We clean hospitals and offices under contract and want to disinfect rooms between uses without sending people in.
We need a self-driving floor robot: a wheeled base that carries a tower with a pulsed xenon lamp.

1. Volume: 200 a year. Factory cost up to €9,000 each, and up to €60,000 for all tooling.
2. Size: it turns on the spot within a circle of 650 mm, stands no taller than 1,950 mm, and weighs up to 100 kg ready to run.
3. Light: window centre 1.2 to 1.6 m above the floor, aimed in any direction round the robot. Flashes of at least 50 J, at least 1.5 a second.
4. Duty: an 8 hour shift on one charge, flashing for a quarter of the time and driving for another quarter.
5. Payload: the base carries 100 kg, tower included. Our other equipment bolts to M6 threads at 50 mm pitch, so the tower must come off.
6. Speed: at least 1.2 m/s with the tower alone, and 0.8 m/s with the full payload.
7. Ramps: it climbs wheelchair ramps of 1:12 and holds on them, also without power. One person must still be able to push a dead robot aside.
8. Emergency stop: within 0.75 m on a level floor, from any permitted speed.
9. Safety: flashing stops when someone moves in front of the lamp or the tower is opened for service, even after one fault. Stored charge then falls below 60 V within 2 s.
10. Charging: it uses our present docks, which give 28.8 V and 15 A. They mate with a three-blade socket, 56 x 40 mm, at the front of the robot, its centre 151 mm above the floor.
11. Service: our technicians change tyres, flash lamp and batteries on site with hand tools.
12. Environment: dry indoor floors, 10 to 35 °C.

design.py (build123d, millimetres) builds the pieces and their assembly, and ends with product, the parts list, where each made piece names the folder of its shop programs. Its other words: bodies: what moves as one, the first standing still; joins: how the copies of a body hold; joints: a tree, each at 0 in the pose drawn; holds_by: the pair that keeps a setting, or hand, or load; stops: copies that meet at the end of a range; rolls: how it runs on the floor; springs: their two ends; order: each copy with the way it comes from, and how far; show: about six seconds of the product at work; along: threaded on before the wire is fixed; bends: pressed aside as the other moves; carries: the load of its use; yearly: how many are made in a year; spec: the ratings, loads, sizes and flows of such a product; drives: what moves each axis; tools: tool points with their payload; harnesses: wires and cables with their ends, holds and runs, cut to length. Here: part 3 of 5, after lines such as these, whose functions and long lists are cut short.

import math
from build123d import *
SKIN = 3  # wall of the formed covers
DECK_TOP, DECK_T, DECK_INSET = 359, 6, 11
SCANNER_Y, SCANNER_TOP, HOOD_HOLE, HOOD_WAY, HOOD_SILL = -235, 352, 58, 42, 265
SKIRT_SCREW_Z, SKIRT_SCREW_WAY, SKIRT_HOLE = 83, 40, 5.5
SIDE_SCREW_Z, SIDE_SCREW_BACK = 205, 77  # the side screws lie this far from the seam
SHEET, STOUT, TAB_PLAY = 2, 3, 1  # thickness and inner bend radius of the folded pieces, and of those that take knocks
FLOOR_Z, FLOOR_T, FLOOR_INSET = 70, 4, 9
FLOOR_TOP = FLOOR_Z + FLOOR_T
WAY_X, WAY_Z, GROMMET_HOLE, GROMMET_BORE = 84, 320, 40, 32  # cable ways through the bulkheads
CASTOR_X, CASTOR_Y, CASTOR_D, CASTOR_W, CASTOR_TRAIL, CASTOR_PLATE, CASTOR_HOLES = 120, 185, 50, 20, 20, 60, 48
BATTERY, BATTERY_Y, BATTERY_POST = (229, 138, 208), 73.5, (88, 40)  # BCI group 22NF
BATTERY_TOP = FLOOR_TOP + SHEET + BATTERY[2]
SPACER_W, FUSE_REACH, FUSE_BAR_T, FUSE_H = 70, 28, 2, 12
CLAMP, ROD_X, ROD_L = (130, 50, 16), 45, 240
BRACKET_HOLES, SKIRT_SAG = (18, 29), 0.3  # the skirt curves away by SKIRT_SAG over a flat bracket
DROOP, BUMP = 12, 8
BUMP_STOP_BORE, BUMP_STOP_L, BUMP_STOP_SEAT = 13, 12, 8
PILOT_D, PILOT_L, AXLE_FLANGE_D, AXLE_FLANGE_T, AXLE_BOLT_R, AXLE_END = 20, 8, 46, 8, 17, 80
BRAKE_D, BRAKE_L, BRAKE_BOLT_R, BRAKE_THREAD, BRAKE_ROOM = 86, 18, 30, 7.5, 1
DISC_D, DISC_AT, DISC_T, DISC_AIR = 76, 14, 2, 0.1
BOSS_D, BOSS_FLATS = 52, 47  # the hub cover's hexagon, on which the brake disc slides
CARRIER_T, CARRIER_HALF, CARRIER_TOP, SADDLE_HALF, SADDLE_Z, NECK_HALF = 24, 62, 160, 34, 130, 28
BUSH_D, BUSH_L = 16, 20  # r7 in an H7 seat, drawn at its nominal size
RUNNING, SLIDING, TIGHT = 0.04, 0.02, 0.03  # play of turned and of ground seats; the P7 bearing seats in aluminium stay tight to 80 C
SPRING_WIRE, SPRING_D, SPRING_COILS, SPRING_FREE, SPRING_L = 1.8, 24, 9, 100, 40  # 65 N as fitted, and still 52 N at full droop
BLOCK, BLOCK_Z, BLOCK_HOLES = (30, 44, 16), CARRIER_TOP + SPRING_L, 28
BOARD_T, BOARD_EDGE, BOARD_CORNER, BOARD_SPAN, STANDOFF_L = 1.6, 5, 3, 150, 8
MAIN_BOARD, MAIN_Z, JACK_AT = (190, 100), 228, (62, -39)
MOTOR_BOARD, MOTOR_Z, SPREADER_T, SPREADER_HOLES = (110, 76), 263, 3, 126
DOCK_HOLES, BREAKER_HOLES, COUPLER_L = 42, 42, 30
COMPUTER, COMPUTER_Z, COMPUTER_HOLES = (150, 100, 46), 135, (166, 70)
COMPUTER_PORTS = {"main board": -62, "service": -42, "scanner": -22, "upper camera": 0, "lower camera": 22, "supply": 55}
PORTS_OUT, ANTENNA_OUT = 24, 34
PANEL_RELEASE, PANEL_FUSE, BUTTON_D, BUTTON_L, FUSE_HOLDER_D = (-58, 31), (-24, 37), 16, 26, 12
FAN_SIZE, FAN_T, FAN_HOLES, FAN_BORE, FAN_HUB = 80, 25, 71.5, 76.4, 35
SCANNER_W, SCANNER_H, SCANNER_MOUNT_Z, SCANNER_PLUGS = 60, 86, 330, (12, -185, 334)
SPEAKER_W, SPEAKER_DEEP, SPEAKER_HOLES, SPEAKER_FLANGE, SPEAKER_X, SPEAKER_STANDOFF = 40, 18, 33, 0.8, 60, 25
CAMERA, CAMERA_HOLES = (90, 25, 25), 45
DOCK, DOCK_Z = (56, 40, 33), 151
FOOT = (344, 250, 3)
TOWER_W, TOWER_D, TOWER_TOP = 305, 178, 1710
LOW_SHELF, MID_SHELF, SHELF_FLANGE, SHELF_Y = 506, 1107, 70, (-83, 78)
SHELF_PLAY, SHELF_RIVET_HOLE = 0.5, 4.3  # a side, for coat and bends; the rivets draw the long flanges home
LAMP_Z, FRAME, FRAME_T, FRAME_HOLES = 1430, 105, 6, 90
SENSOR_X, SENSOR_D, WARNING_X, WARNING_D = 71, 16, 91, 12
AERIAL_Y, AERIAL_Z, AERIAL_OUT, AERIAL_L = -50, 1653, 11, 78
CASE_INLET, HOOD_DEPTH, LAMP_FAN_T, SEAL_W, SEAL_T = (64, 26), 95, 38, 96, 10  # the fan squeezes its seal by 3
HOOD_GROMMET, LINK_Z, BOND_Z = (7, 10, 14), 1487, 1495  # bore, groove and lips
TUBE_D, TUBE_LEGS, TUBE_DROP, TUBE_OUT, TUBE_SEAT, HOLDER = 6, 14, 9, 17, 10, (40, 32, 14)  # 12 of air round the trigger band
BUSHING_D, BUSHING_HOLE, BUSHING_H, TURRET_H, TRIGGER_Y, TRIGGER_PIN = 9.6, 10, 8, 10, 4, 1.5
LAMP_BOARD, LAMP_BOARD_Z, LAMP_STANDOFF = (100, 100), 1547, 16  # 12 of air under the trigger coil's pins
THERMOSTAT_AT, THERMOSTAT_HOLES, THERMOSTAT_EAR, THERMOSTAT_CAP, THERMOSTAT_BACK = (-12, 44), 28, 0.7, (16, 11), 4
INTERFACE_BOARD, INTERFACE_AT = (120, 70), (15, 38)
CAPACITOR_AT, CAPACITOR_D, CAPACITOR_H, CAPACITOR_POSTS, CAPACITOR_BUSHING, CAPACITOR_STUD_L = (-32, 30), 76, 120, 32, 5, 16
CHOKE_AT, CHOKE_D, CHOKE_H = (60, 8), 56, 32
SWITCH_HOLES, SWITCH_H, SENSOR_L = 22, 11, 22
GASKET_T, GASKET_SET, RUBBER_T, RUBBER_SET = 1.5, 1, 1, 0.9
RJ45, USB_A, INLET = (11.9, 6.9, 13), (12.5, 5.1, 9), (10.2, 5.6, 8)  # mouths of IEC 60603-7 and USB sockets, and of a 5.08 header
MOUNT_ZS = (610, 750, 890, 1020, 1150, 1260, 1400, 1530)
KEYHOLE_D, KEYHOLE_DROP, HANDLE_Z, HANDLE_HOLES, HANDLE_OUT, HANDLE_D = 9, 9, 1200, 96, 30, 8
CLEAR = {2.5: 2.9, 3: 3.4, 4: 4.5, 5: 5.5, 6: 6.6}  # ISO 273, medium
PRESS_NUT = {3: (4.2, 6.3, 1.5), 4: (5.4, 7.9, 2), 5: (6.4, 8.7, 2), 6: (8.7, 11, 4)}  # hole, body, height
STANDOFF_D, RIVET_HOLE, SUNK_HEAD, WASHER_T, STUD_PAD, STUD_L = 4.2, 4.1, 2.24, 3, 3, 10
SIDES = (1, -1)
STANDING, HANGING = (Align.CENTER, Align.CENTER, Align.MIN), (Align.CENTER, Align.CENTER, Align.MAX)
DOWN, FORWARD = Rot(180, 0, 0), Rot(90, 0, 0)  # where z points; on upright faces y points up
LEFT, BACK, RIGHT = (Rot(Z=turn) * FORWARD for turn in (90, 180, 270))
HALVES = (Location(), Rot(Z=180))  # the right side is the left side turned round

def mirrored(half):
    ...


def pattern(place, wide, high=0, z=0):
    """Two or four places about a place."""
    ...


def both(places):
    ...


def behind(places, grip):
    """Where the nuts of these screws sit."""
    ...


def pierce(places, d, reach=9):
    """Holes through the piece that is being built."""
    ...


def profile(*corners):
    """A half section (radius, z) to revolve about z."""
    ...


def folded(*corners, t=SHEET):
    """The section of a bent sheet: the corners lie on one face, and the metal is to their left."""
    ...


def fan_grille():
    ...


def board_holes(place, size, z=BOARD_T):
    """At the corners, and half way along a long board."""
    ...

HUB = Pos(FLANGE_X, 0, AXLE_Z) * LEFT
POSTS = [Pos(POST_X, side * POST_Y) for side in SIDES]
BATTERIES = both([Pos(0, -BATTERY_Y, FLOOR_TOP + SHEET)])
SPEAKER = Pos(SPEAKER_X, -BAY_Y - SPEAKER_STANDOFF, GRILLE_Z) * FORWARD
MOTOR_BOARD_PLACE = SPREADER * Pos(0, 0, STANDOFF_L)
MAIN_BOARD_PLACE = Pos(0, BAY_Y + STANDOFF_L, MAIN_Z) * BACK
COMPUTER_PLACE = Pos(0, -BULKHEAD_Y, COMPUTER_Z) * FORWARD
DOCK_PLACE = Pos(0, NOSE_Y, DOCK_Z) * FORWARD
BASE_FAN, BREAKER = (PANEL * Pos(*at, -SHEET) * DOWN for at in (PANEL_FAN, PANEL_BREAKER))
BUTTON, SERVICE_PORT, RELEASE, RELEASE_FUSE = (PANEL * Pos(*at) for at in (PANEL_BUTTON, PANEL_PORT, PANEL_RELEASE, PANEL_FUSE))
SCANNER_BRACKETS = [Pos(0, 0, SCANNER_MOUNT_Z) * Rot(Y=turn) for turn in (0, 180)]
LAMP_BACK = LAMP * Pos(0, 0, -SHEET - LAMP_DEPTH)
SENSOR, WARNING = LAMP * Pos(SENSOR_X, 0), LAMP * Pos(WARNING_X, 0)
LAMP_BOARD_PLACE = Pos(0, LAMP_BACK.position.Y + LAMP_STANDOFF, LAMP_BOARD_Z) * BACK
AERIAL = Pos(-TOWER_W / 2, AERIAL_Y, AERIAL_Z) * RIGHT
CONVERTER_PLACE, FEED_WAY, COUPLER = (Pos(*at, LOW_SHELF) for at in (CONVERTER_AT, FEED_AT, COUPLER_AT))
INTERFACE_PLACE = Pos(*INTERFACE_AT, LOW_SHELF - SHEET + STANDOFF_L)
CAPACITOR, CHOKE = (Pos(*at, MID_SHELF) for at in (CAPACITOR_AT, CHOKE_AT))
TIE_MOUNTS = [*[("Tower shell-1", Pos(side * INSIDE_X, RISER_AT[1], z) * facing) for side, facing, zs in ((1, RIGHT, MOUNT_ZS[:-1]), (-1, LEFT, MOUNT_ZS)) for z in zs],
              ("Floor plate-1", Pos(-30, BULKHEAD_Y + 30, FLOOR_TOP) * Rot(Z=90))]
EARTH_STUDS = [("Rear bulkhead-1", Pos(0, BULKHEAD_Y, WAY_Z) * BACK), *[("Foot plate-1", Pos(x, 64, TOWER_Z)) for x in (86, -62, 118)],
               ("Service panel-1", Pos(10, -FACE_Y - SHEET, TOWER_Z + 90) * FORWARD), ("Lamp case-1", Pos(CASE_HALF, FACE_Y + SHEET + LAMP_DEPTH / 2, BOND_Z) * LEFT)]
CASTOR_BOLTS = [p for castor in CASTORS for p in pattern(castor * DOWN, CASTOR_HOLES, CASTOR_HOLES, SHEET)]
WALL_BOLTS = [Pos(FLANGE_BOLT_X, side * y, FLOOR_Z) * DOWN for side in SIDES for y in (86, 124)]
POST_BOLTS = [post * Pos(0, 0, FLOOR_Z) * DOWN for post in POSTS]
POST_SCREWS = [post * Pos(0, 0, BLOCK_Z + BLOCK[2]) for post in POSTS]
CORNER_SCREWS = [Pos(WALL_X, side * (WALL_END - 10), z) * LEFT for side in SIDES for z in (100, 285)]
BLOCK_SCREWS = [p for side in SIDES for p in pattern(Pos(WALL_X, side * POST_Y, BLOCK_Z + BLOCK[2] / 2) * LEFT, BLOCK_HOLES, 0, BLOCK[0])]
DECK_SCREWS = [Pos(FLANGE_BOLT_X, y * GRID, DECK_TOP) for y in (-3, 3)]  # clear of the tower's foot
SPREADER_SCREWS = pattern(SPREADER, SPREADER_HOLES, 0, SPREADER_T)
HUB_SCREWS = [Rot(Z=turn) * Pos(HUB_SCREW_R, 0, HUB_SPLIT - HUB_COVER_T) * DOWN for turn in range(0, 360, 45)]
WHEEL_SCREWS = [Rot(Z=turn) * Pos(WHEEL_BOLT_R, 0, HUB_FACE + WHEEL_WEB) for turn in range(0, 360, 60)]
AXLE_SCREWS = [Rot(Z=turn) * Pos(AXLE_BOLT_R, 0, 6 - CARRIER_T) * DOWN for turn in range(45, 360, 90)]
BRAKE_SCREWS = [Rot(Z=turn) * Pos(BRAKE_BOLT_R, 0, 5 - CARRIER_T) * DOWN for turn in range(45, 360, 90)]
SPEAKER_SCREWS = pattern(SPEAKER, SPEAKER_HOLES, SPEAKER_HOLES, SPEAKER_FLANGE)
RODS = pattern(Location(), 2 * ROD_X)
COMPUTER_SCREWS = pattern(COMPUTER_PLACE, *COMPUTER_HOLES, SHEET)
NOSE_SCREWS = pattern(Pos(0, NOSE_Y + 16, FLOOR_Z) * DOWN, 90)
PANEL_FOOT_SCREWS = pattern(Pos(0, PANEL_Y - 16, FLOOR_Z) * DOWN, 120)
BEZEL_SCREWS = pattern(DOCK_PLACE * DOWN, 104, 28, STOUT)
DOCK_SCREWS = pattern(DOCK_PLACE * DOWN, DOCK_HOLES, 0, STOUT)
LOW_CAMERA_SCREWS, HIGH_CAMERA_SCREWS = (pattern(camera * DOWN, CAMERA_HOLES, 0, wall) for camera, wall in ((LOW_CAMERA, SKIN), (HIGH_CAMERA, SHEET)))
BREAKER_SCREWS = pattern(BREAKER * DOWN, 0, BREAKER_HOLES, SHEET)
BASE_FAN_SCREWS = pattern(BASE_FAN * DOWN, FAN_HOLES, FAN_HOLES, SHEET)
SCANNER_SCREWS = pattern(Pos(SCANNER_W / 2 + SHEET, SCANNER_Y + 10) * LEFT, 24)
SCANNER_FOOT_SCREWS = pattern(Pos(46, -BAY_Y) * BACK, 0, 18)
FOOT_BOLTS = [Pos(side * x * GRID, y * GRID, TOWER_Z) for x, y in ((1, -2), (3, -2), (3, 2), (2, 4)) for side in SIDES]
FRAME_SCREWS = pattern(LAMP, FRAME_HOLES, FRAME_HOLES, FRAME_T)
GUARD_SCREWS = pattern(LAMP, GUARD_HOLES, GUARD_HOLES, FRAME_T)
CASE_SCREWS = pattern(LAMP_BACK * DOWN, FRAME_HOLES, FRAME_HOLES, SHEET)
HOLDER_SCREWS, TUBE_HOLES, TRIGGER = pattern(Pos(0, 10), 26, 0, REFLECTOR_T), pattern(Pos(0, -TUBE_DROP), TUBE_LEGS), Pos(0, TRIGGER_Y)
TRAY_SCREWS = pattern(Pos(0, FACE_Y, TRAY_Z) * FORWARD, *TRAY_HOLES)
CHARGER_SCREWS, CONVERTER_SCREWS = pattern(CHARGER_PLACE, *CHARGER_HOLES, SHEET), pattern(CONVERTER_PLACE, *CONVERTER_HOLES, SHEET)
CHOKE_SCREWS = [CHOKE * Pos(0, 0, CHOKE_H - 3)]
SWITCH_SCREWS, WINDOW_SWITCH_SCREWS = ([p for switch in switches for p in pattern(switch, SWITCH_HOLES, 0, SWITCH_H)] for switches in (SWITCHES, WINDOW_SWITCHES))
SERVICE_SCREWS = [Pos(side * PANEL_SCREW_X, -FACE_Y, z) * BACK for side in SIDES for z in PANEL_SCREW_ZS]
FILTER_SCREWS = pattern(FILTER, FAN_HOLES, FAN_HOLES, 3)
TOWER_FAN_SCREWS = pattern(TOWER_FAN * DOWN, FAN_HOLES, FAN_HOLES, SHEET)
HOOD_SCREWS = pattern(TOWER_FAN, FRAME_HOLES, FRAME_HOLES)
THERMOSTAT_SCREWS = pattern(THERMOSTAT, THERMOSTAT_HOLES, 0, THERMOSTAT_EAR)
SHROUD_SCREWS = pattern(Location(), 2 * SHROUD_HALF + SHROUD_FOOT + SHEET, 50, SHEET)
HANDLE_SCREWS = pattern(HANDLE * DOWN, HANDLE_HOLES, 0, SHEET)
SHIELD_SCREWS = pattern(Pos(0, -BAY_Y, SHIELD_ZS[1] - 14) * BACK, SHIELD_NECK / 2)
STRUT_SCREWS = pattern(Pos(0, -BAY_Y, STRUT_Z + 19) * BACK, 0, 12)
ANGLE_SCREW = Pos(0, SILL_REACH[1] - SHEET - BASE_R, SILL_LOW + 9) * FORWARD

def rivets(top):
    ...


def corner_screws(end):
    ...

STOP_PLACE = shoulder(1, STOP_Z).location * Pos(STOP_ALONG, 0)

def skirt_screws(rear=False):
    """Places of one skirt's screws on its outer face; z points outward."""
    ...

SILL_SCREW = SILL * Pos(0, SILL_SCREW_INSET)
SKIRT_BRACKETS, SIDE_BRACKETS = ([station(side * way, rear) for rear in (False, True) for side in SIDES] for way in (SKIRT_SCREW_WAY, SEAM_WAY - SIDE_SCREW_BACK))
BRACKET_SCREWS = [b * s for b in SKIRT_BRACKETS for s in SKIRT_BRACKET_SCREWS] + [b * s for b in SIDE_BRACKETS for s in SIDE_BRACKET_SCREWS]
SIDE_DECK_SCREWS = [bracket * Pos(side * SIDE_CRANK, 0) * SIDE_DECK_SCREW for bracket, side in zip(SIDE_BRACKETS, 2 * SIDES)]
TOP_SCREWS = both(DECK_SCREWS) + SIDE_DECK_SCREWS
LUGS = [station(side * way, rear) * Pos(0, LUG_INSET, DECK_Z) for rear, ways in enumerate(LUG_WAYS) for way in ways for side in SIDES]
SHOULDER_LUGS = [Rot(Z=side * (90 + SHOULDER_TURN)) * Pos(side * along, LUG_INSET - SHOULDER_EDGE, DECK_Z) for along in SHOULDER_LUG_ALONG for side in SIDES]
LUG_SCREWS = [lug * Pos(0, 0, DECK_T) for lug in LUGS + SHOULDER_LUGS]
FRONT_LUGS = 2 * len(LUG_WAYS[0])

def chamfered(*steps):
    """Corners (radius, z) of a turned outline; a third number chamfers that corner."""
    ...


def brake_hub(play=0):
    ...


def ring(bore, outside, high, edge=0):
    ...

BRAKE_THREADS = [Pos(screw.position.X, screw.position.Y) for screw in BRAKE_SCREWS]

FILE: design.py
def make_brake():
    # centred on the axle's flange; drawn released
    pilot, bore, rim, armature = AXLE_FLANGE_D / 2 + 0.05, BOSS_D / 2 + BRAKE_ROOM, BRAKE_D / 2, DISC_AT - DISC_AIR
    plate = DISC_AT + DISC_T + DISC_AIR
    with BuildPart() as brake:
        revolve(profile(*chamfered((pilot, 0), (rim, 0, 0.5), (rim, armature - 2.5), (rim - 1, armature - 2.5), (rim - 1, armature), (bore, armature),
                                   (bore, AXLE_FLANGE_T), (pilot, AXLE_FLANGE_T, 0.5))))  # magnet body and armature
        with Locations((0, 0, plate)):  # the end plate, on three spacers
            add(ring(2 * bore, BRAKE_D, BRAKE_L - plate, 0.3))
        with Locations((0, 0, armature)), PolarLocations(DISC_D / 2 + 2.3, 3, 30):
            Cylinder(1.5, plate - armature, align=STANDING)
        pierce(BRAKE_THREADS, 4, BRAKE_THREAD)
    return brake.part


def make_brake_disc():
    with BuildPart() as disc:
        with BuildSketch(Plane.XY.offset(DISC_AT)):
            Circle(DISC_D / 2)
            add(brake_hub(RUNNING), mode=Mode.SUBTRACT)
        extrude(amount=DISC_T)
    return disc.part


CASTOR_AXLE = Pos(-CASTOR_TRAIL, 0, CASTOR_D / 2 - FLOOR_Z) * FORWARD


def make_castor_plate():
    with BuildPart() as plate:
        with BuildSketch():
            RectangleRounded(CASTOR_PLATE, CASTOR_PLATE, 5)
        extrude(amount=-SHEET)
        pierce(pattern(Location(), CASTOR_HOLES, CASTOR_HOLES), 6.2)
        revolve(profile((0, -2), (14.4, -2), (18.4, -5.6), (4, -5.6), (4, -13.2), (5.8, -13.2), (3.6, -15), (0, -15)))  # upper race and king pin
    return plate.part


def make_castor_fork():
    cheek = CASTOR_W / 2 + 2.5 + STOUT
    with BuildPart() as fork:
        extrude(Plane.YZ * folded(*mirrored([(cheek, -FLOOR_Z), (cheek, -10)]), t=STOUT), amount=CASTOR_D, both=True)
        with BuildSketch(Plane.XZ):
            Polygon((20, -10), (-20, -10), (-CASTOR_TRAIL - 8, -45), (-CASTOR_TRAIL + 5, -51), (20, -18), align=None)
            with Locations((-CASTOR_TRAIL, CASTOR_AXLE.position.Z)):
                Circle(8.2)
        extrude(amount=CASTOR_D, both=True, mode=Mode.INTERSECT)
        revolve(profile((0, -10), (20, -10), (18.4, -6), (0, -6)))  # lower race
        pierce([Pos(0, 0, -10)], 8.2)
        with Locations(CASTOR_AXLE):
            Cylinder(3, 2 * cheek + 9)
        with BuildSketch(Plane(CASTOR_AXLE).offset(cheek), Plane(CASTOR_AXLE * DOWN).offset(cheek)):
            RegularPolygon(5, 6, major_radius=False)
        extrude(amount=4)
    return fork.part


def make_castor_wheel():
    with BuildPart() as wheel:
        Cylinder(CASTOR_D / 2, CASTOR_W)
        fillet(wheel.edges().filter_by(GeomType.CIRCLE), 3)
        with Locations((0, 0, CASTOR_W / 2), (0, 0, -CASTOR_W / 2)):
            Cylinder(17, 10, mode=Mode.SUBTRACT)
        Cylinder(7.5, 24.6)
        Hole(3.1)
    return wheel.part


# ---------------------------------------------------------------- bought: sensors and electrics
def studs(places, size, long=STUD_L):
    """Threaded terminals on the unit that is being built."""
    with Locations(*places):
        Cylinder(1.2 * size, STUD_PAD, align=STANDING)
        Cylinder(size / 2, STUD_PAD + long, align=STANDING)


def mouths(places, size):
    """Sockets in the unit that is being built; an RJ45 plug's body lies off centre, for its latch."""
    with Locations(*places), Locations((0, -1.2 if size == RJ45 else 0)):
        Box(*size, align=HANGING, mode=Mode.SUBTRACT)


BATTERY_STUDS = pattern(Pos(0, BATTERY_POST[1], BATTERY[2]), 2 * BATTERY_POST[0])  # minus, plus
FUSE_STUD = Pos(-FUSE_REACH, 0, FUSE_H)
BREAKER_STUDS = pattern(Pos(0, 0, 34), 0, 32)
CAPACITOR_STUDS = pattern(Pos(0, 0, CAPACITOR_H + CAPACITOR_BUSHING), CAPACITOR_POSTS)

def make_battery():
    with BuildPart() as battery:
        with BuildSketch():
            RectangleRounded(BATTERY[0] - 2, BATTERY[1] - 2, 6)
        extrude(amount=BATTERY[2])
        with BuildSketch(Plane.XY.offset(BATTERY[2])):  # lid
            RectangleRounded(*BATTERY[:2], 7)
        extrude(amount=-24)
        with BuildSketch(Plane.XY.offset(BATTERY[2])):  # a well for the hand, under the handle
            RectangleRounded(110, 76, 8)
        extrude(amount=-30, mode=Mode.SUBTRACT)
        with Locations((0, 0, BATTERY[2])):
            Box(112, 20, 6, align=HANGING)
        studs(BATTERY_STUDS, 6)
    return battery.part


def make_terminal_fuse():
    with BuildPart() as fuse:
        with BuildSketch(), Locations((FUSE_STUD.position.X / 2, 0)):  # the bar that goes on the battery's stud
            SlotCenterToCenter(FUSE_REACH, 16)
        extrude(amount=FUSE_BAR_T)
        Hole(CLEAR[6] / 2)
        with BuildSketch(Plane(FUSE_STUD)):
            RectangleRounded(21, 21, 2)
        extrude(amount=-FUSE_H)
        studs([FUSE_STUD], 6)
    return fuse.part


def make_terminal_cap():
    flats, high = NUT_SIZE[6]
    with BuildPart() as cap:
        Cylinder(flats / 2 + 1.8, STUD_L + 0.5, align=STANDING)
        fillet(cap.edges().sort_by(Axis.Z)[-1], 2)
        with BuildSketch():
            RegularPolygon((flats - 0.08) / 2, 6, major_radius=False, rotation=30)  # it grips the nut
        extrude(amount=high - 1, mode=Mode.SUBTRACT)
        Cylinder(3.5, STUD_L - 1, align=STANDING, mode=Mode.SUBTRACT)
    return cap.part


def make_speaker():
    with BuildPart() as speaker:
        add(make_slab(SPEAKER_W, SPEAKER_W, SPEAKER_FLANGE, 3.5))
        revolve(profile((0, -SPEAKER_DEEP), (15, -SPEAKER_DEEP), (15, -8), (16.5, -8), (18, 0), (19.5, 0), (19.5, 2), (0, 2)))  # magnet, basket and gasket
        revolve(profile((0, -2.5), (5.5, -4.5), (17.5, 1), (17.5, 2), (0, 2)), mode=Mode.SUBTRACT)  # the cone
        pierce(pattern(Location(), SPEAKER_HOLES, SPEAKER_HOLES), 3.2)
    return speaker.part


def make_scanner():
    half, (plug_x, plug_y, plug_z) = SCANNER_W / 2, SCANNER_PLUGS
    with BuildPart() as scanner:
        with BuildSketch() as outline:
            Rectangle(SCANNER_W, SCANNER_W)
            fillet(outline.vertices().group_by(Axis.Y)[0], 22)
        extrude(amount=-40)
        revolve(profile((0, -40), (27.5, -40), (27.5, -56), (21, 2 - SCANNER_H), (19, -SCANNER_H), (0, -SCANNER_H)))  # the optics hood
        with Locations((0, half + 6, plug_z - SCANNER_TOP)):
            Box(46, 12, 24)
        with Locations(*pattern(Pos(0, plug_y - SCANNER_Y, plug_z - SCANNER_TOP) * BACK, 2 * plug_x)):  # M12 sockets
            Cylinder(6, 10, align=HANGING)
        pierce(SCANNER_THREADS, 3, 6)
    return scanner.part


SCANNER = Pos(0, SCANNER_Y, SCANNER_TOP)
SCANNER_THREADS = [SCANNER.inverse() * b * s * Pos(0, 0, -SHEET) for b in SCANNER_BRACKETS for s in SCANNER_SCREWS]


def make_camera_body():
    with BuildPart() as camera:
        with BuildSketch():
            SlotOverall(*CAMERA[:2])
        extrude(amount=CAMERA[2])
        fillet(camera.edges().group_by(Axis.Z)[-1], 0.8)
        with BuildSketch(Plane.XY.offset(CAMERA[2])):
            SlotOverall(CAMERA[0] - 5, CAMERA[1] - 5)
        extrude(amount=-2, mode=Mode.SUBTRACT)
        pierce(pattern(Location(), CAMERA_HOLES), 3, 5)
    return camera.part


def make_camera_glass():
    with BuildPart() as glass:
        with BuildSketch(Plane.XY.offset(CAMERA[2] - 2)):
            SlotOverall(CAMERA[0] - 5, CAMERA[1] - 5)
        extrude(amount=1.8)
        for x, d in ((-32, 7), (-17, 9), (-4, 11), (32, 9)):  # colour lens, stereo pair and projector
            pierce([Pos(x, 0, CAMERA[2])], d, 1)
    return glass.part


def finned_case(size, holes):
    """A unit in a ribbed case on a base with two ears."""
    with BuildPart() as case:
        Box(*size, align=STANDING)
        with Locations((0, 0, size[2])), GridLocations(8, 0, size[0] // 8 - 1, 1):
            Box(4, size[1], 8, mode=Mode.SUBTRACT)
        Box(holes[0] + 12, size[1], SHEET, align=STANDING)
        pierce(pattern(Location(), *holes), CLEAR[4])
    return case.part


COMPUTER_SOCKETS = {name: Pos(x, COMPUTER[1] / 2 + 1, PORTS_OUT) * Rot(-90, 0, 0) for name, x in COMPUTER_PORTS.items()}
ANTENNA_SOCKETS = [Pos(side * COMPUTER[0] / 2, 0, ANTENNA_OUT) * Rot(Y=90 * side) for side in SIDES]


def make_computer():
    with BuildPart() as computer:
        add(finned_case(COMPUTER, COMPUTER_HOLES))
        for name, place in COMPUTER_SOCKETS.items():
            with Locations(place):
                Box(17, 15, 2, align=HANGING)
            mouths([place], USB_A if "camera" in name else INLET if name == "supply" else RJ45)
        with Locations(*ANTENNA_SOCKETS):
            Cylinder(6.35 / 2, 8, align=STANDING)  # SMA, 1/4-36
    return computer.part


def make_antenna():
    with BuildPart() as antenna:
        revolve(profile((0, 8), (6.35 / 2, 8), (6.35 / 2, 0), (5, 0), (5, 16), (3.5, 74), (2, 76), (0, 76)))
    return antenna.part


def make_dock_connector():
    with BuildPart() as connector:
        with BuildSketch():
            RectangleRounded(*DOCK[:2], 2)
        extrude(amount=DOCK[2])
        with BuildSketch(Plane.XY.offset(DOCK[2])):
            Rectangle(DOCK[0] - 6, DOCK[1] - 6)
        extrude(amount=-16, taper=20, mode=Mode.SUBTRACT)  # a funnel for the dock's plug
        pierce(pattern(Location(), DOCK_HOLES), 4, 8)
    return connector.part


def make_dock_blade(long):
    with BuildPart() as blade:
        Box(2.5, 12, long, align=STANDING)
        chamfer(blade.edges().group_by(Axis.Z)[-1], 0.8)
    return blade.part


def make_breaker():
    with BuildPart() as breaker:
        Box(19, 51, 34, align=STANDING)
        Box(14, 28, 4, align=HANGING)
        with Locations(Rot(20, 0, 0)):
            Box(8, 5, 14, align=HANGING)
        studs(BREAKER_STUDS, 5)
        pierce(pattern(Location(), 0, BREAKER_HOLES), 3, 6)
    return breaker.part


def panel_unit(thread, long, *front):
    """A round unit for one panel hole: its thread lies behind z = 0, and front is its outline before the panel."""
    with BuildPart() as unit:
        revolve(profile((0, -long), (thread / 2, -long), (thread / 2, 0), *front))
    return unit.part


def make_release_switch():
    return panel_unit(BUTTON_D, BUTTON_L, (9, 0), (9, 5), (8.5, 6), (6.1, 6), (6.1, 0), (0, 0))


def make_release_knob():
    with BuildPart() as knob:
        Cylinder(6, 7, align=STANDING)
        with BuildSketch(Plane.XY.offset(7)):
            SlotOverall(11, 4, rotation=90)
        extrude(amount=6, taper=3)
    return knob.part


def make_fuse_holder():
    with BuildPart() as holder:
        add(panel_unit(FUSE_HOLDER_D, BUTTON_L, (7.5, 0), (7.5, 3), (6, 3), (6, 7), (5.5, 7.5), (0, 7.5)))
        with Locations((0, 0, 7.5)):  # the cap turns with a coin
            Box(9, 1.5, 3, mode=Mode.SUBTRACT)
    return holder.part


def make_coupler(mouth):
    with BuildPart() as coupler:
        add(panel_unit(22, COUPLER_L, (13, 0), (13, SHEET), (0, SHEET)))
        mouths([Pos(0, 0, SHEET), Pos(0, 0, -COUPLER_L) * DOWN], mouth)
    return coupler.part


def make_lens(d, high):
    with BuildPart() as lens:
        Cylinder(d / 2, high, align=STANDING)
        fillet(lens.edges().sort_by(Axis.Z)[-1], min(high, d / 2) - 0.5)
    return lens.part


def make_stop_body():
    return panel_unit(22, 13, (11, RUBBER_SET), (14.5, RUBBER_SET), (14.5, 4), (13.5, 5), (9.15, 5), (9.15, -2), (0, -2))


def make_stop_head():
    with BuildPart() as head:
        revolve(profile((0, 3), (9, 3), (9, 10), (16, 10), (16, 23), (0, 23)))
        fillet(head.edges().sort_by(Axis.Z)[-1], 4)
        with Locations((0, 0, 14)), PolarLocations(17.5, 12):  # flutes to twist it free
            Cylinder(2.3, 20, mode=Mode.SUBTRACT)
    return head.part


def make_stop_contacts():
    with BuildPart() as contacts:
        with Locations((0, 0, -13)):
            Box(29.5, 29.5, 6, align=HANGING)
            with GridLocations(10, 0, 2, 1):
                Box(9.7, 29.5, 30, align=HANGING)
    return contacts.part


def make_fan_frame(deep=FAN_T):
    with BuildPart() as frame:
        with BuildSketch(Plane.XY, Plane.XY.offset(deep - 4)):
            RectangleRounded(FAN_SIZE, FAN_SIZE, 3.5)
        extrude(amount=4)
        Cylinder(FAN_SIZE / 2 - 0.2, deep, align=STANDING)
        Hole(FAN_BORE / 2)
        Cylinder(FAN_HUB / 2, 3, align=STANDING)
        with PolarLocations(0, 2, angular_range=180):
            Box(FAN_BORE + 1, 4, 3, align=STANDING)
        pierce(pattern(Location(), FAN_HOLES, FAN_HOLES), 4.3, deep)
    return frame.part


FAN_SOCKET = Pos(-FAN_SIZE / 2 - 7, 0, LAMP_FAN_T / 2) * RIGHT


def make_lamp_fan_frame():
    with BuildPart() as frame:
        add(make_fan_frame(LAMP_FAN_T))
        with Locations(FAN_SOCKET):
            Box(10, 8, 8, align=HANGING)
        mouths([FAN_SOCKET], (7.6, 5.9, 6))  # JST XH
    return frame.part


def make_fan_rotor(deep):
    with BuildPart() as rotor:
        with Locations((0, 0, (deep + 3) / 2)):
            with PolarLocations(FAN_BORE / 3, 7):
                Box(FAN_BORE / 3, 22, 1.2, rotation=(52, 0, 0))
            Cylinder(FAN_BORE / 2 - 1, deep, mode=Mode.INTERSECT)
            Cylinder(FAN_HUB / 2, deep - 3.8)
    return rotor.part


def make_filter():
    with BuildPart() as frame:
        with BuildSketch():
            RectangleRounded(FAN_SIZE + 5, FAN_SIZE + 5, 5)
        extrude(amount=3)
        Cylinder(FAN_SIZE / 2 + 1, 8, align=STANDING)
        extrude(fan_grille(), amount=8, mode=Mode.SUBTRACT)
        pierce(pattern(Location(), FAN_HOLES, FAN_HOLES), 5.2)
    return frame.part


def make_capacitor():
    with BuildPart() as capacitor:
        Cylinder(CAPACITOR_D / 2, CAPACITOR_H, align=STANDING)
        fillet(capacitor.edges().filter_by(GeomType.CIRCLE), 2)
        Cylinder(6, 14, align=HANGING)
        with Locations(*CAPACITOR_STUDS):
            Cylinder(9, CAPACITOR_BUSHING, align=HANGING)
        studs(CAPACITOR_STUDS, 6, CAPACITOR_STUD_L)
    return capacitor.part


def make_choke():
    with BuildPart() as choke:
        Cylinder(CHOKE_D / 2, CHOKE_H, align=STANDING)
        fillet(choke.edges().sort_by(Axis.Z)[-1], 3)
        with Locations((0, 0, CHOKE_H)):
            CounterBoreHole(CLEAR[5] / 2, 6, 3)
    return choke.part


def make_panel_switch():
    with BuildPart() as switch:
        Box(34, 20, SWITCH_H, align=STANDING)
        pierce(pattern(Location(), SWITCH_HOLES), 3.1, 12)
        pierce([Pos(0, 10, SWITCH_H / 2) * BACK], 6.2, 8)
    return switch.part


def make_thermostat():
    # its cap reaches through the case's back into the air that leaves the reflector
    d, reach = THERMOSTAT_CAP
    with BuildPart() as thermostat:
        add(make_slab(THERMOSTAT_HOLES + 8, 9, THERMOSTAT_EAR, 4))
        revolve(profile(*chamfered((0, -reach), (d / 2, -reach, 1), (d / 2, 0), (d / 2 + 2, 0), (d / 2 + 2, THERMOSTAT_EAR), (d / 2, THERMOSTAT_EAR),
                                   (d / 2, THERMOSTAT_BACK, 0.4), (0, THERMOSTAT_BACK))))
        pierce(pattern(Location(), THERMOSTAT_HOLES), CLEAR[3])
    return thermostat.part


def make_aerial():
    with BuildPart() as aerial:
        add(panel_unit(WARNING_D, 8, (7.5, 0), (7.5, 3), (5, 4), (5, AERIAL_OUT), (0, AERIAL_OUT)))
        with BuildSketch(Plane.XY.offset(AERIAL_OUT)):
            Polygon((0, -7), (4.5, -7), (5.5, -6), (5.5, 28), (4, 34), (3.3, AERIAL_L - 2), (2, AERIAL_L), (0, AERIAL_L), align=None)
        revolve(axis=Axis((0, 0, AERIAL_OUT), (0, 1, 0)))
    return aerial.part


def make_handle():
    half = HANDLE_HOLES / 2
    with BuildPart() as handle:
        with BuildLine():
            FilletPolyline((half, 0, 0), (half, 0, HANDLE_OUT), (-half, 0, HANDLE_OUT), (-half, 0, 0), radius=12)
        with BuildSketch(), Locations((half, 0)):
            Circle(HANDLE_D / 2)
        sweep()
        pierce(pattern(Location(), HANDLE_HOLES), 4, 10)
    return handle.part


def make_flash_tube():
    x, y, bend = TUBE_LEGS / 2, -TUBE_DROP, 5
    with BuildPart() as tube:
        with BuildLine() as path:
            for side in SIDES:
                FilletPolyline((side * x, y, -SHEET - TUBE_SEAT), (side * x, y, TUBE_OUT), (side * x, TUBE_DROP, TUBE_OUT), radius=bend)
            ThreePointArc((x, TUBE_DROP, TUBE_OUT), (0, TUBE_DROP + x, TUBE_OUT), (-x, TUBE_DROP, TUBE_OUT))
        with BuildSketch(Plane(path.wire() @ 0, z_dir=path.wire() % 0)):
            Circle(TUBE_D / 2)
        sweep(path=path.wire())
    return tube.part


def make_trigger_band():
    with BuildPart() as band:
        with BuildSketch(Plane(TRIGGER * Pos(0, 0, TUBE_OUT) * FORWARD)):
            SlotCenterToCenter(TUBE_LEGS, TUBE_D + 0.6)
            SlotCenterToCenter(TUBE_LEGS, TUBE_D, mode=Mode.SUBTRACT)
        extrude(amount=1.5, both=True)
        with Locations(TRIGGER * Pos(0, 0, -SHEET)):
            Cylinder(TRIGGER_PIN / 2, SHEET + TUBE_OUT - TUBE_D / 2, align=STANDING)
    return band.part


def make_tube_holder():
    # ceramic bushings lead both legs and the trigger pin through case and reflector; the trigger's terminal stands on a turret behind
    with BuildPart() as holder:
        with BuildSketch():
            RectangleRounded(*HOLDER[:2], 4)
        extrude(amount=-HOLDER[2])
        with Locations(*TUBE_HOLES):
            Cylinder(BUSHING_D / 2, BUSHING_H, align=STANDING)
        with Locations(TRIGGER):
            Cylinder(BUSHING_D / 2, SHEET + TUBE_OUT - TUBE_D / 2 - 1, align=STANDING)
            Cylinder(BUSHING_D / 2, HOLDER[2] + TURRET_H, align=HANGING)
            Cylinder(TRIGGER_PIN / 2, TUBE_OUT, align=STANDING, mode=Mode.SUBTRACT)
        pierce(TUBE_HOLES, TUBE_D, TUBE_SEAT)
        pierce(HOLDER_SCREWS, 3, 7)
    return holder.part


def make_slab(long, wide, thick, corner):
    with BuildPart() as slab:
        with BuildSketch():
            RectangleRounded(long, wide, corner)
        extrude(amount=thick)
    return slab.part


def make_grommet(panel):
    hole, bore, lip = GROMMET_HOLE / 2, GROMMET_BORE / 2, 2.2
    with BuildPart() as grommet:
        revolve(profile(*chamfered((bore, lip, 1), (bore, -panel - lip, 1), (hole + 2.5, -panel - lip, 1), (hole + 2.5, -panel), (hole, -panel), (hole, 0), (hole + 4, 0), (hole + 4, lip, 1))))
    return grommet.part


def make_hood_grommet():
    bore, groove, lips = (d / 2 for d in HOOD_GROMMET)
    with BuildPart() as grommet:
        revolve(profile(*chamfered((bore, 1.5, 0.5), (bore, -SHEET - 1.5, 0.5), (lips, -SHEET - 1.5, 0.5), (lips, -SHEET), (groove, -SHEET), (groove, 0), (lips, 0), (lips, 1.5, 0.5))))
    return grommet.part


def make_tie_mount():
    with BuildPart() as mount:
        Box(20, 20, 1.5, align=STANDING)
        Box(6, 12, 5, align=STANDING)
        with Locations((0, 0, 1.5)):
            Box(6, 6, 2, align=STANDING, mode=Mode.SUBTRACT)
    return mount.part


# ---------------------------------------------------------------- bought: fasteners
BUTTON_HEAD = {3: (5.7, 1.65, 2), 4: (7.6, 2.2, 2.5), 4.8: (9.5, 3.7, 3), 5: (9.5, 2.75, 3), 6: (10.5, 3.3, 4)}  # across, high, key
CAP_HEAD = {2.5: (4.5, 2.5, 2), 3: (5.5, 3, 2.5), 4: (7, 4, 3), 5: (8.5, 5, 4)}
NUT_SIZE = {5: (8, 4.7), 6: (10, 5.2), 12: (18, 10.8)}


def screw(d, long, head, key):
    top = head[-1][1]
    with BuildPart() as part:
        revolve(profile((0, -long), (0.38 * d, -long), (d / 2, 0.12 * d - long), *head, (0, top)))
        with BuildSketch(Plane.XY.offset(top)):
            RegularPolygon(key / 2, 6, major_radius=False)
        extrude(amount=-0.35 * d, mode=Mode.SUBTRACT)
    return part.part


def make_button_screw(d, long):
    across, high, key = BUTTON_HEAD[d]
    return screw(d, long, [(d / 2, 0), (across / 2, 0), (across / 2, 0.15 * high), (0.45 * across, 0.4 * high), (0.35 * across, 0.75 * high), (0.23 * across, high)], key)


def make_cap_screw(d, long):
    across, high, key = CAP_HEAD[d]
    return screw(d, long, [(d / 2, 0), (across / 2, 0), (across / 2, 0.9 * high), (0.45 * across, high)], key)


def make_sunk_screw(d, long):
    return screw(d, long, [(d / 2, (1 - SUNK_HEAD) * d / 2), (SUNK_HEAD * d / 2, 0)], BUTTON_HEAD[d][2])


def make_nut(d, flats, high):
    with BuildPart() as nut:
        with BuildSketch():
            RegularPolygon(flats / 2, 6, major_radius=False, rotation=30)
            Circle(d / 2, mode=Mode.SUBTRACT)
        extrude(amount=high)
    return nut.part


def make_hood_pillar():
    with BuildPart() as pillar:
        with BuildSketch():
            RegularPolygon(3.5, 6, major_radius=False)
        extrude(amount=HOOD_DEPTH)
        Cylinder(2, 8, align=HANGING)
        pierce([Pos(0, 0, HOOD_DEPTH)], 4, 10)
    return pillar.part


def make_press_nut(d):
    hole, body, high = PRESS_NUT[d]
    with BuildPart() as nut:
        revolve(profile((d / 2, -0.9), (hole / 2, -0.9), (hole / 2, 0), (body / 2, 0), (body / 2, high), (d / 2, high)))
    return nut.part


def make_earth_stud():
    long = SHEET + STUD_L
    with BuildPart() as stud:  # its knurled head lies flush in the sheet
        revolve(profile((0, 0), (2.5, 0), (2.5, long - 0.6), (1.9, long), (0, long)))
    return stud.part


def make_lock_nut():
    with BuildPart() as nut:
        add(make_nut(6, *NUT_SIZE[6]))
        revolve(profile((3, NUT_SIZE[6][1]), (4.7, NUT_SIZE[6][1]), (4, 7), (3, 7)))
    return nut.part


def make_insert():
    with BuildPart() as insert:
        revolve(profile((2, -6), (2.5, -6), (2.5, 0), (2, 0)))
    return insert.part


def make_pin(d, long, align=STANDING):
    with BuildPart() as pin:
        Cylinder(d / 2, long, align=align)
        chamfer(pin.edges().filter_by(GeomType.CIRCLE), 0.5)
    return pin.part


def make_rivet():
    grip = 2 * SHEET + SHELF_PLAY
    with BuildPart() as rivet:
        revolve(profile((0, -grip - 5), (2, -grip - 4), (2.9, -grip - 1.6), (2.6, -grip), (2, -grip), (2, 0), (4.2, 0), (4.2, 0.6), (2.7, 1.4), (1.2, 1.7), (1.2, 0.5), (0, 0.5)))
    return rivet.part


# ---------------------------------------------------------------- where the fasteners go
HUBS = both([HUB])
MOTOR_BOARDS = both([MOTOR_BOARD_PLACE])
TERMINAL = Pos(0, 0, STUD_PAD)  # the face under a cable lug, from its stud's foot
LUG_T = 1.2
OVER_LUG = TERMINAL * Pos(0, 0, LUG_T)
BATTERY_TERMINALS = [battery * stud for battery in BATTERIES for stud in BATTERY_STUDS]
FUSE_PLACE = BATTERY_TERMINALS[3] * TERMINAL * Rot(Z=45)
FUSE_NUT = FUSE_PLACE * Pos(0, 0, FUSE_BAR_T)
BATTERY_NUTS = [place * OVER_LUG for place in (*BATTERY_TERMINALS[:3], FUSE_PLACE * FUSE_STUD)]
RELEASE_LUG = BREAKER * BREAKER_STUDS[0] * Pos(0, 0, LUG_T)  # a second lug on the breaker's battery side
ROD_TOP = FLOOR_Z - 6 + ROD_L
DUMP_BOARD_PLACE = CAPACITOR * Pos(0, 0, CAPACITOR_H + CAPACITOR_BUSHING) * TERMINAL
DUMP_NUTS = [CAPACITOR * stud * TERMINAL * Pos(0, 0, BOARD_T) for stud in CAPACITOR_STUDS]
CAPACITOR_LUGS = [CAPACITOR * stud * Pos(0, 0, BOARD_T + NUT_SIZE[6][1]) for stud in CAPACITOR_STUDS]
PILOT_BLADE = DOCK_PLACE * Pos(0, 0, DOCK[2] - 16)  # the shortest: it makes last and breaks first
DOCK_BLADES = pattern(PILOT_BLADE, 20)
BUSHES = [post * Pos(0, 0, z) for post in POSTS for z in (FLOOR_TOP + DROOP + 0.5, CARRIER_TOP - BUMP_STOP_SEAT - BUSH_L)]
SKIRT_SCREWS = skirt_screws() + skirt_screws(rear=True)
SIDE_COPIES = [f"{piece}-{n}" for n in (1, 2) for piece in ("Side bracket", "Mirrored side bracket")]

# (the job or the copy that takes them, piece, places); screws into metal go in with medium threadlocker, but not those that touch ABS
FIXINGS = [
    ("Floor plate-1", "Press nut M6", behind(CASTOR_BOLTS, SHEET + FLOOR_T) + [rod * Pos(0, 0, FLOOR_Z) * DOWN for rod in RODS]),
    *[(f"Side wall-{n}", piece, [half * place for place in places]) for n, half in enumerate(HALVES, 1) for piece, places in (
        ("Press nut M6", behind(WALL_BOLTS, FLOOR_T + SHEET)),
        ("Press nut M5", behind(DECK_SCREWS, DECK_T + SHEET) + behind(BLOCK_SCREWS, BLOCK[0] + SHEET)),
        ("Press nut M4", behind(SPREADER_SCREWS, SPREADER_T + SHEET)))],
    ("Front bulkhead-1", "Press nut M5", behind(corner_screws(-1), 2 * SHEET)),
    ("Front bulkhead-1", "Press nut M4", behind(COMPUTER_SCREWS, 2 * SHEET)),
    ("Front bulkhead-1", "Standoff M3x25", pattern(SPEAKER, SPEAKER_HOLES, SPEAKER_HOLES, -SPEAKER_STANDOFF)),
    ("Rear bulkhead-1", "Press nut M5", behind(corner_screws(1), 2 * SHEET)),
    ("Rear bulkhead-1", "Standoff", board_holes(MAIN_BOARD_PLACE, MAIN_BOARD, -STANDOFF_L)),
    *[(f"Heat spreader-{n}", "Standoff", board_holes(place, MOTOR_BOARD, -STANDOFF_L)) for n, place in enumerate(MOTOR_BOARDS, 1)],
    *[(f"Skirt bracket-{n}", "Press nut M4", [place * Pos(0, SKIN + SHEET + SKIRT_SAG, SKIRT_SCREW_Z) * BACK]) for n, place in enumerate(SKIRT_BRACKETS, 1)],
    *[(copy, "Press nut M4", [place * Pos(0, SKIN + STOUT + SKIRT_SAG, z) * BACK for z in (SKIRT_SCREW_Z, SIDE_SCREW_Z)]) for copy, place in zip(SIDE_COPIES, SIDE_BRACKETS)],
    *[(copy, "Press nut M5", behind([place], DECK_T + STOUT)) for copy, place in zip(SIDE_COPIES, SIDE_DECK_SCREWS)],
    ("Sill angle-1", "Press nut M4", behind([SILL_SCREW], SKIN + SHEET)),
    ("Sill strut-1", "Press nut M4", behind([ANGLE_SCREW, *STRUT_SCREWS], SHEET + STOUT)),
    ("Scanner shield-1", "Press nut M4", behind(SHIELD_SCREWS, 2 * SHEET)),
    *[(host, "Earth stud", [place * Pos(0, 0, -FOOT[2] if host == "Foot plate-1" else -SHEET)]) for host, place in EARTH_STUDS],
    *[(f"Scanner bracket-{n}", "Press nut M4", behind([place * s for s in SCANNER_FOOT_SCREWS], 2 * SHEET)) for n, place in enumerate(SCANNER_BRACKETS, 1)],
    ("Nose bracket-1", "Press nut M4", behind(NOSE_SCREWS, FLOOR_T + STOUT)),
    ("Port panel-1", "Press nut M4", behind(PANEL_FOOT_SCREWS, FLOOR_T + SHEET)),
    ("Tower shell-1", "Press nut M4", behind(SERVICE_SCREWS, 2 * SHEET)),
    ("Lower shelf-1", "Press nut M4", behind(CONVERTER_SCREWS, 2 * SHEET)),
    ("Lower shelf-1", "Standoff", board_holes(INTERFACE_PLACE, INTERFACE_BOARD, -STANDOFF_L)),
    ("Middle shelf-1", "Press nut M5", behind([CHOKE], SHEET)),
    ("Middle shelf-1", "Press nut M4", behind([CAPACITOR * screw for screw in SHROUD_SCREWS], 2 * SHEET)),
    ("Middle shelf-1", "Press nut M3", behind(SWITCH_SCREWS, SWITCH_H + SHEET)),
    ("Power tray-1", "Press nut M4", behind(TRAY_SCREWS + CHARGER_SCREWS, 2 * SHEET)),
    ("Lamp case-1", "Standoff M3x16", board_holes(LAMP_BOARD_PLACE, LAMP_BOARD, -LAMP_STANDOFF)),
    ("Lamp case-1", "Press nut M3", behind(THERMOSTAT_SCREWS, THERMOSTAT_EAR + SHEET) + behind(WINDOW_SWITCH_SCREWS, SWITCH_H + SHEET)),
    ("Service panel-1", "Press nut M4", behind(FILTER_SCREWS, 3 + SHEET)),
    ("Bezel-1", "Insert", [place * Pos(0, 0, -STOUT) for place in BEZEL_SCREWS]),
    *[(f"{piece}-{n}", "Insert", [place]) for piece, places in (("Cover lug", LUGS), ("Shoulder lug", SHOULDER_LUGS)) for n, place in enumerate(places, 1)],
    ("castors", "Button screw M6x12", CASTOR_BOLTS),
    ("walls", "Button screw M6x12", both(WALL_BOLTS)),
    ("corners", "Button screw M5x8", both(CORNER_SCREWS)),
    *[(f"{job} {n}", piece, [hub * place for place in places]) for n, hub in enumerate(HUBS, 1) for job, piece, places in (
        ("hub", "Cap screw M2.5x10", HUB_SCREWS), ("axle", "Cap screw M5x25", AXLE_SCREWS), ("brake", "Cap screw M4x25", BRAKE_SCREWS),
        ("rim", "Button screw M4x10", WHEEL_SCREWS))],
    ("post washers", "Large washer", both(POST_BOLTS)),
    ("posts", "Button screw M6x12", [place * Pos(0, 0, WASHER_T) for place in both(POST_BOLTS)]),
    *[(f"{job} {n}", piece, [place * Pos(0, 0, z)]) for n, place in enumerate(both(POST_SCREWS), 1)
      for job, piece, z in (("block washer", "Large washer", 0), ("block", "Button screw M6x30", WASHER_T))],
    ("stop blocks", "Cap screw M5x35", both(BLOCK_SCREWS)),
    ("spreaders", "Button screw M4x8", both(SPREADER_SCREWS)),
    ("motor boards", "Button screw M3x6", [hole for place in MOTOR_BOARDS for hole in board_holes(place, MOTOR_BOARD)]),
    ("main board", "Button screw M3x6", board_holes(MAIN_BOARD_PLACE, MAIN_BOARD)),
    ("computer", "Button screw M4x6", COMPUTER_SCREWS),
    ("speaker", "Button screw M3x6", SPEAKER_SCREWS),
    ("lower camera", "Button screw M3x6", LOW_CAMERA_SCREWS),
    ("bezel", "Button screw M4x10", BEZEL_SCREWS + DOCK_SCREWS),
    ("nose", "Button screw M4x10", NOSE_SCREWS),
    ("breaker", "Button screw M3x6", BREAKER_SCREWS),
    ("base fan", "Fan screw", BASE_FAN_SCREWS),
    ("port nuts", "Panel nut M16", behind([BUTTON, RELEASE], SHEET)),
    ("port nuts", "Panel nut M12", behind([RELEASE_FUSE], SHEET)),
    ("port nuts", "Panel nut M22", behind([SERVICE_PORT], SHEET)),
    ("port panel", "Button screw M4x10", PANEL_FOOT_SCREWS),
    ("clamp", "Lock nut M6", [rod * Pos(0, 0, BATTERY_TOP + 2 * SHEET) for rod in RODS]),
    ("battery lugs", "Nut M6", BATTERY_NUTS),
    ("fuse", "Nut M6", [FUSE_NUT]),
    ("terminal caps", "Terminal cap", [place * Pos(0, 0, 1) for place in (*BATTERY_NUTS, FUSE_NUT)]),
    ("breaker lugs", "Nut M5", [stud * OVER_LUG for stud in (RELEASE_LUG, BREAKER * BREAKER_STUDS[1])]),
    ("brackets", "Button screw M4x6", BRACKET_SCREWS[:8]),
    ("brackets", "Button screw M4x8", BRACKET_SCREWS[8:]),
    ("shield", "Button screw M4x8", SHIELD_SCREWS + STRUT_SCREWS),
    ("sill", "Button screw M4x8", [SILL_SCREW]),
    ("sill angle", "Button screw M4x8", [ANGLE_SCREW]),
    *[(f"earth {n}", "Nut M5", [place * Pos(0, 0, LUG_T)]) for n, (_, place) in enumerate(EARTH_STUDS, 1)],
    ("scanner", "Button screw M3x6", [b * s for b in SCANNER_BRACKETS for s in SCANNER_SCREWS]),
    ("scanner brackets", "Button screw M4x8", [b * s for b in SCANNER_BRACKETS for s in SCANNER_FOOT_SCREWS]),
    ("deck", "Countersunk screw M5x12", TOP_SCREWS),
    ("front cover", "Countersunk screw M4x12", LUG_SCREWS[:FRONT_LUGS]),
    ("rear cover", "Countersunk screw M4x12", LUG_SCREWS[FRONT_LUGS:]),

    ("stop button", "Panel nut M22", behind([STOP_PLACE], SKIN)),
    ("skirt washers", "Rubber washer", SKIRT_SCREWS),  # over wide holes, they let the shells grow with heat
    ("skirts", "Skirt screw", [place * Pos(0, 0, RUBBER_SET) for place in SKIRT_SCREWS]),
    *[(job, "Rivet", rivets(top)) for job, top in (("lower shelf", LOW_SHELF), ("middle shelf", MID_SHELF), ("cap", TOWER_TOP))],
    ("converter", "Button screw M4x8", CONVERTER_SCREWS),
    ("converter", "Button screw M3x6", board_holes(INTERFACE_PLACE, INTERFACE_BOARD)),
    ("converter", "Panel nut M22", behind([COUPLER], SHEET)),
    ("pulse parts", "Nut M12", behind([CAPACITOR], SHEET)),
    ("pulse parts", "Cap screw M5x35", CHOKE_SCREWS),
    ("pulse parts", "Cap screw M3x16", SWITCH_SCREWS),
    ("dump board", "Nut M6", DUMP_NUTS),
    ("capacitor lugs", "Nut M6", [stud * OVER_LUG for stud in CAPACITOR_LUGS]),
    ("shroud", "Button screw M4x8", [CAPACITOR * screw for screw in SHROUD_SCREWS]),
    ("charger", "Button screw M4x8", CHARGER_SCREWS),
    ("charger", "Button screw M3x5", HIGH_CAMERA_SCREWS),  # the cameras take 3 mm of screw at most
    ("tray", "Button screw M4x8", TRAY_SCREWS),
    ("guard", "Button screw M3x5", GUARD_SCREWS),
    ("frame", "Button screw M4x16", FRAME_SCREWS),
    ("pillars", "Lamp pillar", behind(FRAME_SCREWS, FRAME_T + SHEET)),
    ("sensor nuts", "Panel nut M16", behind([SENSOR], SHEET)),
    ("sensor nuts", "Panel nut M12", behind([WARNING, AERIAL], SHEET)),
    ("lamp", "Button screw M3x6", [LAMP_BACK * place for place in HOLDER_SCREWS] + board_holes(LAMP_BOARD_PLACE, LAMP_BOARD) + THERMOSTAT_SCREWS),
    ("window switches", "Cap screw M3x16", WINDOW_SWITCH_SCREWS),
    ("lamp case", "Hood pillar", CASE_SCREWS),
    ("hood", "Button screw M4x8", HOOD_SCREWS),
    ("tower", "Button screw M6x12", FOOT_BOLTS),
    ("tower fan", "Fan screw", TOWER_FAN_SCREWS),
    ("filter and handle", "Button screw M4x8", FILTER_SCREWS + HANDLE_SCREWS),
    ("service panel", "Button screw M4x8", SERVICE_SCREWS),
]


def placed(piece, shape):
    return [place * shape for _, name, places in FIXINGS if name == piece for place in places]


def copies(places, shape):
    return [place * shape for place in places]


def names(piece, *numbers):
    """Copies of a piece by their numbers."""
    return [f"{piece}-{n}" for n in numbers]


def fixings(job):
    """(copy, place) of each fastener of a job."""
    rows = [(owner, piece, place) for owner, piece, places in FIXINGS for place in places]
    return [(f"{piece}-{sum(row[1] == piece for row in rows[:k + 1])}", place) for k, (owner, piece, place) in enumerate(rows) if owner == job]


def xyz(vector):
    return [round(v, 4) + 0.0 for v in vector]


def at(place, x=0, y=0, z=0):
    return xyz((place * Pos(x, y, z)).position)


def way(place, x=0, y=0, z=1):
    return xyz((place * Pos(x, y, z)).position - place.position)


def put(what, side=None, travel=40):
    step = {"put": [what] if isinstance(what, str) else what}
    return step if side is None else {**step, "from": list(side), "travel": travel}


def fasten(job, travel=None):
    """Steps that put a job's fasteners in, one step for each direction."""
    sides = {}
    for copy, place in fixings(job):
        sides.setdefault(tuple(way(place, z=-1 if copy.startswith(("Standoff", "Earth stud")) else 1)), []).append(copy)
    return [put(found, side, travel or 14) for side, found in sides.items()]


def stick(host, *further):
    """Steps that stick the tie mounts onto a copy."""
    return [{"put": [f"Tie mount-{n}"], "path": [way(place, z=40), *further]} for n, (copy, place) in enumerate(TIE_MOUNTS, 1) if copy == host]


def group(name, *steps):
    return {"group": name, "steps": list(steps)}


def with_nuts(copy, *more):
    """A piece with its pressed-in nuts, and what else is built on it aside."""
    return group(copy, put(copy), *fasten(copy), *more)


def thread(d, pitch, place, deep, male=False):
    return {"male": male, "d": d, "pitch": pitch, "from": at(place), "to": at(place, z=deep)}


def made(name, material, finish, **more):
    return {name: {"folder": name.lower().replace(" ", "_"), "material": material, "finish": finish, **more}}


def bought(what, material, finish, grams, **more):
    return {"bought": what, "material": material, "finish": finish, "grams": grams, **more}


ABOVE, BELOW, FRONT, REAR = (0, 0, 1), (0, 0, -1), (0, -1, 0), (0, 1, 0)
WHEELS = (("left", 1, 1), ("right", 2, -1))  # name, number of its copies, side


def wheel_steps(name, n, side):
    """One hub motor, built on its axle, then hung in the chassis."""
    out, inboard = (side, 0, 0), (-side, 0, 0)
    return [
        group(f"{name} hub cover", put(f"Hub cover-{n}"), put([f"Big bearing outer-{n}", f"Big bearing inner-{n}"], out), put(f"Bore circlip-{n}", out)),
        group(f"{name} hub shell", put(f"Hub shell-{n}"), put([f"Small bearing outer-{n}", f"Small bearing inner-{n}"], inboard, 65),
              put(f"Encoder ring-{n}", inboard, 55), put(f"Magnet ring-{n}", inboard, 50)),
        group(f"{name} motor", put(f"Axle-{n}"), put(f"@{name} hub cover", out, 80), put(f"Big circlip-{n}", out, 65), put(f"Key-{n}", ABOVE),
              put([f"Stator-{n}", f"Encoder reader-{n}"], out, 65), put(f"Small circlip-{n}", out), put(f"Wave washer-{n}", out), put(f"@{name} hub shell", out, 70),
              *fasten(f"hub {n}"), put(f"End cap-{n}", out), put([f"Brake-{n}", f"Brake disc-{n}"], inboard)),
        group(f"{name} module", put(f"Wheel carrier-{n}"), put(names("Bush", 4 * n - 3, 4 * n - 1), BELOW), put(names("Bush", 4 * n - 2, 4 * n), ABOVE),
              put(names("Bump stop", 2 * n - 1, 2 * n), ABOVE), put(f"@{name} motor", out), *fasten(f"axle {n}", 35), *fasten(f"brake {n}", 35)),
        {"put": [f"@{name} module"], "path": [[0, 0, 90], [side * 150, 0, 0]]},
        {"put": names("Guide post", 2 * n - 1, 2 * n), "path": [[0, 0, 95], [side * 130, 0, 0]]}]


def rim_steps(name, n, side):
    """The tread goes on last, as it is changed in service: the base on blocks, and only the skirts off."""
    return [group(f"{name} rim", put(f"Wheel rim-{n}"), {"put": [f"Tyre-{n}"], "in_place": "poured"}),  # injected round the rim
            put(f"@{name} rim", (side, 0, 0), 100), *fasten(f"rim {n}")]


def spring_steps(n):
    out = [130 if n < 3 else -130, 0, 0]
    return [{"put": [f"Spring-{n}"], "path": [[0, 0, 45], out]}, {"put": [f"Stop block-{n}"], "path": [[0, 0, SPRING_FREE - SPRING_L], out]}, *fasten(f"block washer {n}"), *fasten(f"block {n}", 35)]


def glue_in(piece, places, numbers, inward):
    return [put(f"{piece}-{n}", way(places[n - 1], *inward)) for n in numbers]


# ---------------------------------------------------------------- wiring
# Rails    +24V      two 12 V batteries, through the 30 A fuse on the plus terminal and the 30 A breaker to the main board, on silicone wire for 38 A
#          DOCK      28.8 V 15 A from the dock, through relay K3 (31 A) and a 20 A fuse; the short pilot blade feeds K3's coil, so the blades are dead off the dock
#          DRIVE     24 V, 8 A and 12 A peak for each motor board, through a 10 A fuse and relay K1 or K2, which closes on precharged capacitors
#          COMPUTER  24 V 1.5 A, fuse 5 A;  AUX 24 V 1.1 A, fuse 2 A;  STOP 24 V 0.9 A, fuse 2 A;  TOWER 24 V 7 A, fuse 10 A;  all through relay K4
#          RESCUE    24 V 0.7 A for the brake release alone, through a 2 A fuse from the breaker's battery side, or through another from the dock blades
#          FLASH     24 V 6.5 A through the interface board's relay; 48 V 3 A from the converter; 600 V 0.2 A from the charger
#          HEAD      24 V 0.1 A, through a 1 A fuse and an inrush resistor, to the lamp board
# Wheel motors, Hall sensors and encoders: motor board J3 and J4, "motor leads".  Brakes: motor board J5, "brake lead", 24 V 0.33 A from STOP_A, fuse 1 A.
# Stop button: main board J10, "Left signals". STOP_A feeds both drive relays and both brake coils; STOP_B feeds the gates of the bridges and of the brakes' return.
# Brake release: main board J16, "Brake release". Its switch opens STOP_A and lifts both brakes from RESCUE, so that a stopped robot can be pushed, but not driven.
#          Load adds no grip: the controller keeps to 1.5 m/s2, to 1.2 m/s on ramps, and with the full load to 0.7 m/s2, 1 m/s (0.5 m to stop) and level floors.
# Interlock: channel A is STOP_A, one panel switch and one window switch in series (DOOR_A) and one contact of the motion sensor (CLEAR_A);
#          channel B is STOP_B, the other panel switch and window switch (DOOR_B),
#          the thermostat (COOL) and the other contact (CLEAR_B). Either alone stops trigger and charger, and dumps the capacitor.
# Earth: chassis, tower, lamp case and service panel are bonded on studs of their own; the 48 V and 600 V circuits float.
# The tower parts from the base at the plug pair of "Tower feed" and "Tower tail", and at the USB coupler.
# Scanner: main board J8, "Right power", and the computer, "Sensors".  Cameras: the computer, "Lower camera", "Sensors" and "Upper camera".
# Motion sensor, warning lamp and thermostat: lamp board J2 to J4, "Lamp head" and "Thermostat".
# Panel and window switches, charger, dump board and lamp fan: interface board J4 and J5, "Riser".
# Base fan, power button and loudspeaker: main board J11, J12 and J15.  Antenna of the hand-held start button: interface board J6, "Upper camera".
BUS = [[net, str(k), str(k), colour, amps] for k, (net, colour, amps) in enumerate((
    ("BUS_A", "white", 0.05), ("BUS_B", "brown", 0.05), ("GND", "green", 0.1), ("AUX", "yellow", 0.1),
    ("STOP_B", "grey", 0.05), ("GND", "pink", 0.1), ("STOP_A", "blue", 0.33), ("FREE", "red", 0.33)), 1)]


def socket(board, ref, **more):
    return {"board": board, "ref": ref, **more}


def end(copy, by, place, **more):
    """A plug or lead that leaves a unit along the z of a place, with its pins along x."""
    return {"on": copy, "by": by, "at": at(place), "out": way(place), "row": way(place, 1, 0, 0), **more}


def lug(copy, size, stud, out):
    return {"on": copy, "by": f"ring M{size}", "at": at(stud * TERMINAL), "out": out, "row": way(stud)}


def earth(n, out, **more):
    return {**lug(f"Earth stud-{n}", 5, EARTH_STUDS[n - 1][1] * TERMINAL.inverse(), out), **more}


def tie(copy, place, bundle, **more):
    """A cable tie on a bridge; the wires run along the x of its place."""
    return {"tie": copy, "at": at(place, z=bundle / 2 + 0.3), "along": way(place, 1, 0, 0), **more}


def pair(net, first, second, size, amps, pins="12", far_pins=None, minus="GND"):
    return [[name, f"{first}.{a}", f"{second}.{b}", f"{size} {colour}", amps] for name, a, b, colour in zip((net, minus), pins, far_pins or pins, ("red", "black"))]


def straight(first, second, size, amps, start=1, **colours):
    """Wires in the order of the pins, from pin start of the first end on."""
    return [[net, f"{first}.{start + k}", f"{second}.{k + 1}", f"{size} {colour}", amps] for k, (net, colour) in enumerate(colours.items())]


def cable(kind, d, first, second, **more):
    return {"kind": kind, "d": d, "from": first, "to": second, **more}


def harness(name, after, ends, holds, runs, wires=(), cables=()):
    return {"name": name, "after": after, "ends": ends, "holds": holds, "runs": runs, "wires": list(wires), "cables": list(cables)}


def covered(cover, *via):
    return {"via": list(via), "cover": cover}


def computer_port(name, by):
    return end("Computer-1", by, COMPUTER_PLACE * COMPUTER_SOCKETS[name], keyed="labelled")


def scanner_port(side, coding, **more):
    return end("Laser scanner-1", "M12 4", Pos(side * SCANNER_PLUGS[0], *SCANNER_PLUGS[1:]) * BACK, keyed=coding, **more)


def camera_port(n, place):
    return end(f"Depth camera-{n}", "USB-C", place * Pos(-CAMERA[0] / 2, 0, 6) * RIGHT)


def climb(first, last):
    """A straight run up the tower's side, from tie to tie."""
    return [f"m{first}"] + [stop for k in range(first, last) for stop in (MOUNT_ZS[k] - MOUNT_ZS[k - 1], f"m{k + 1}")]
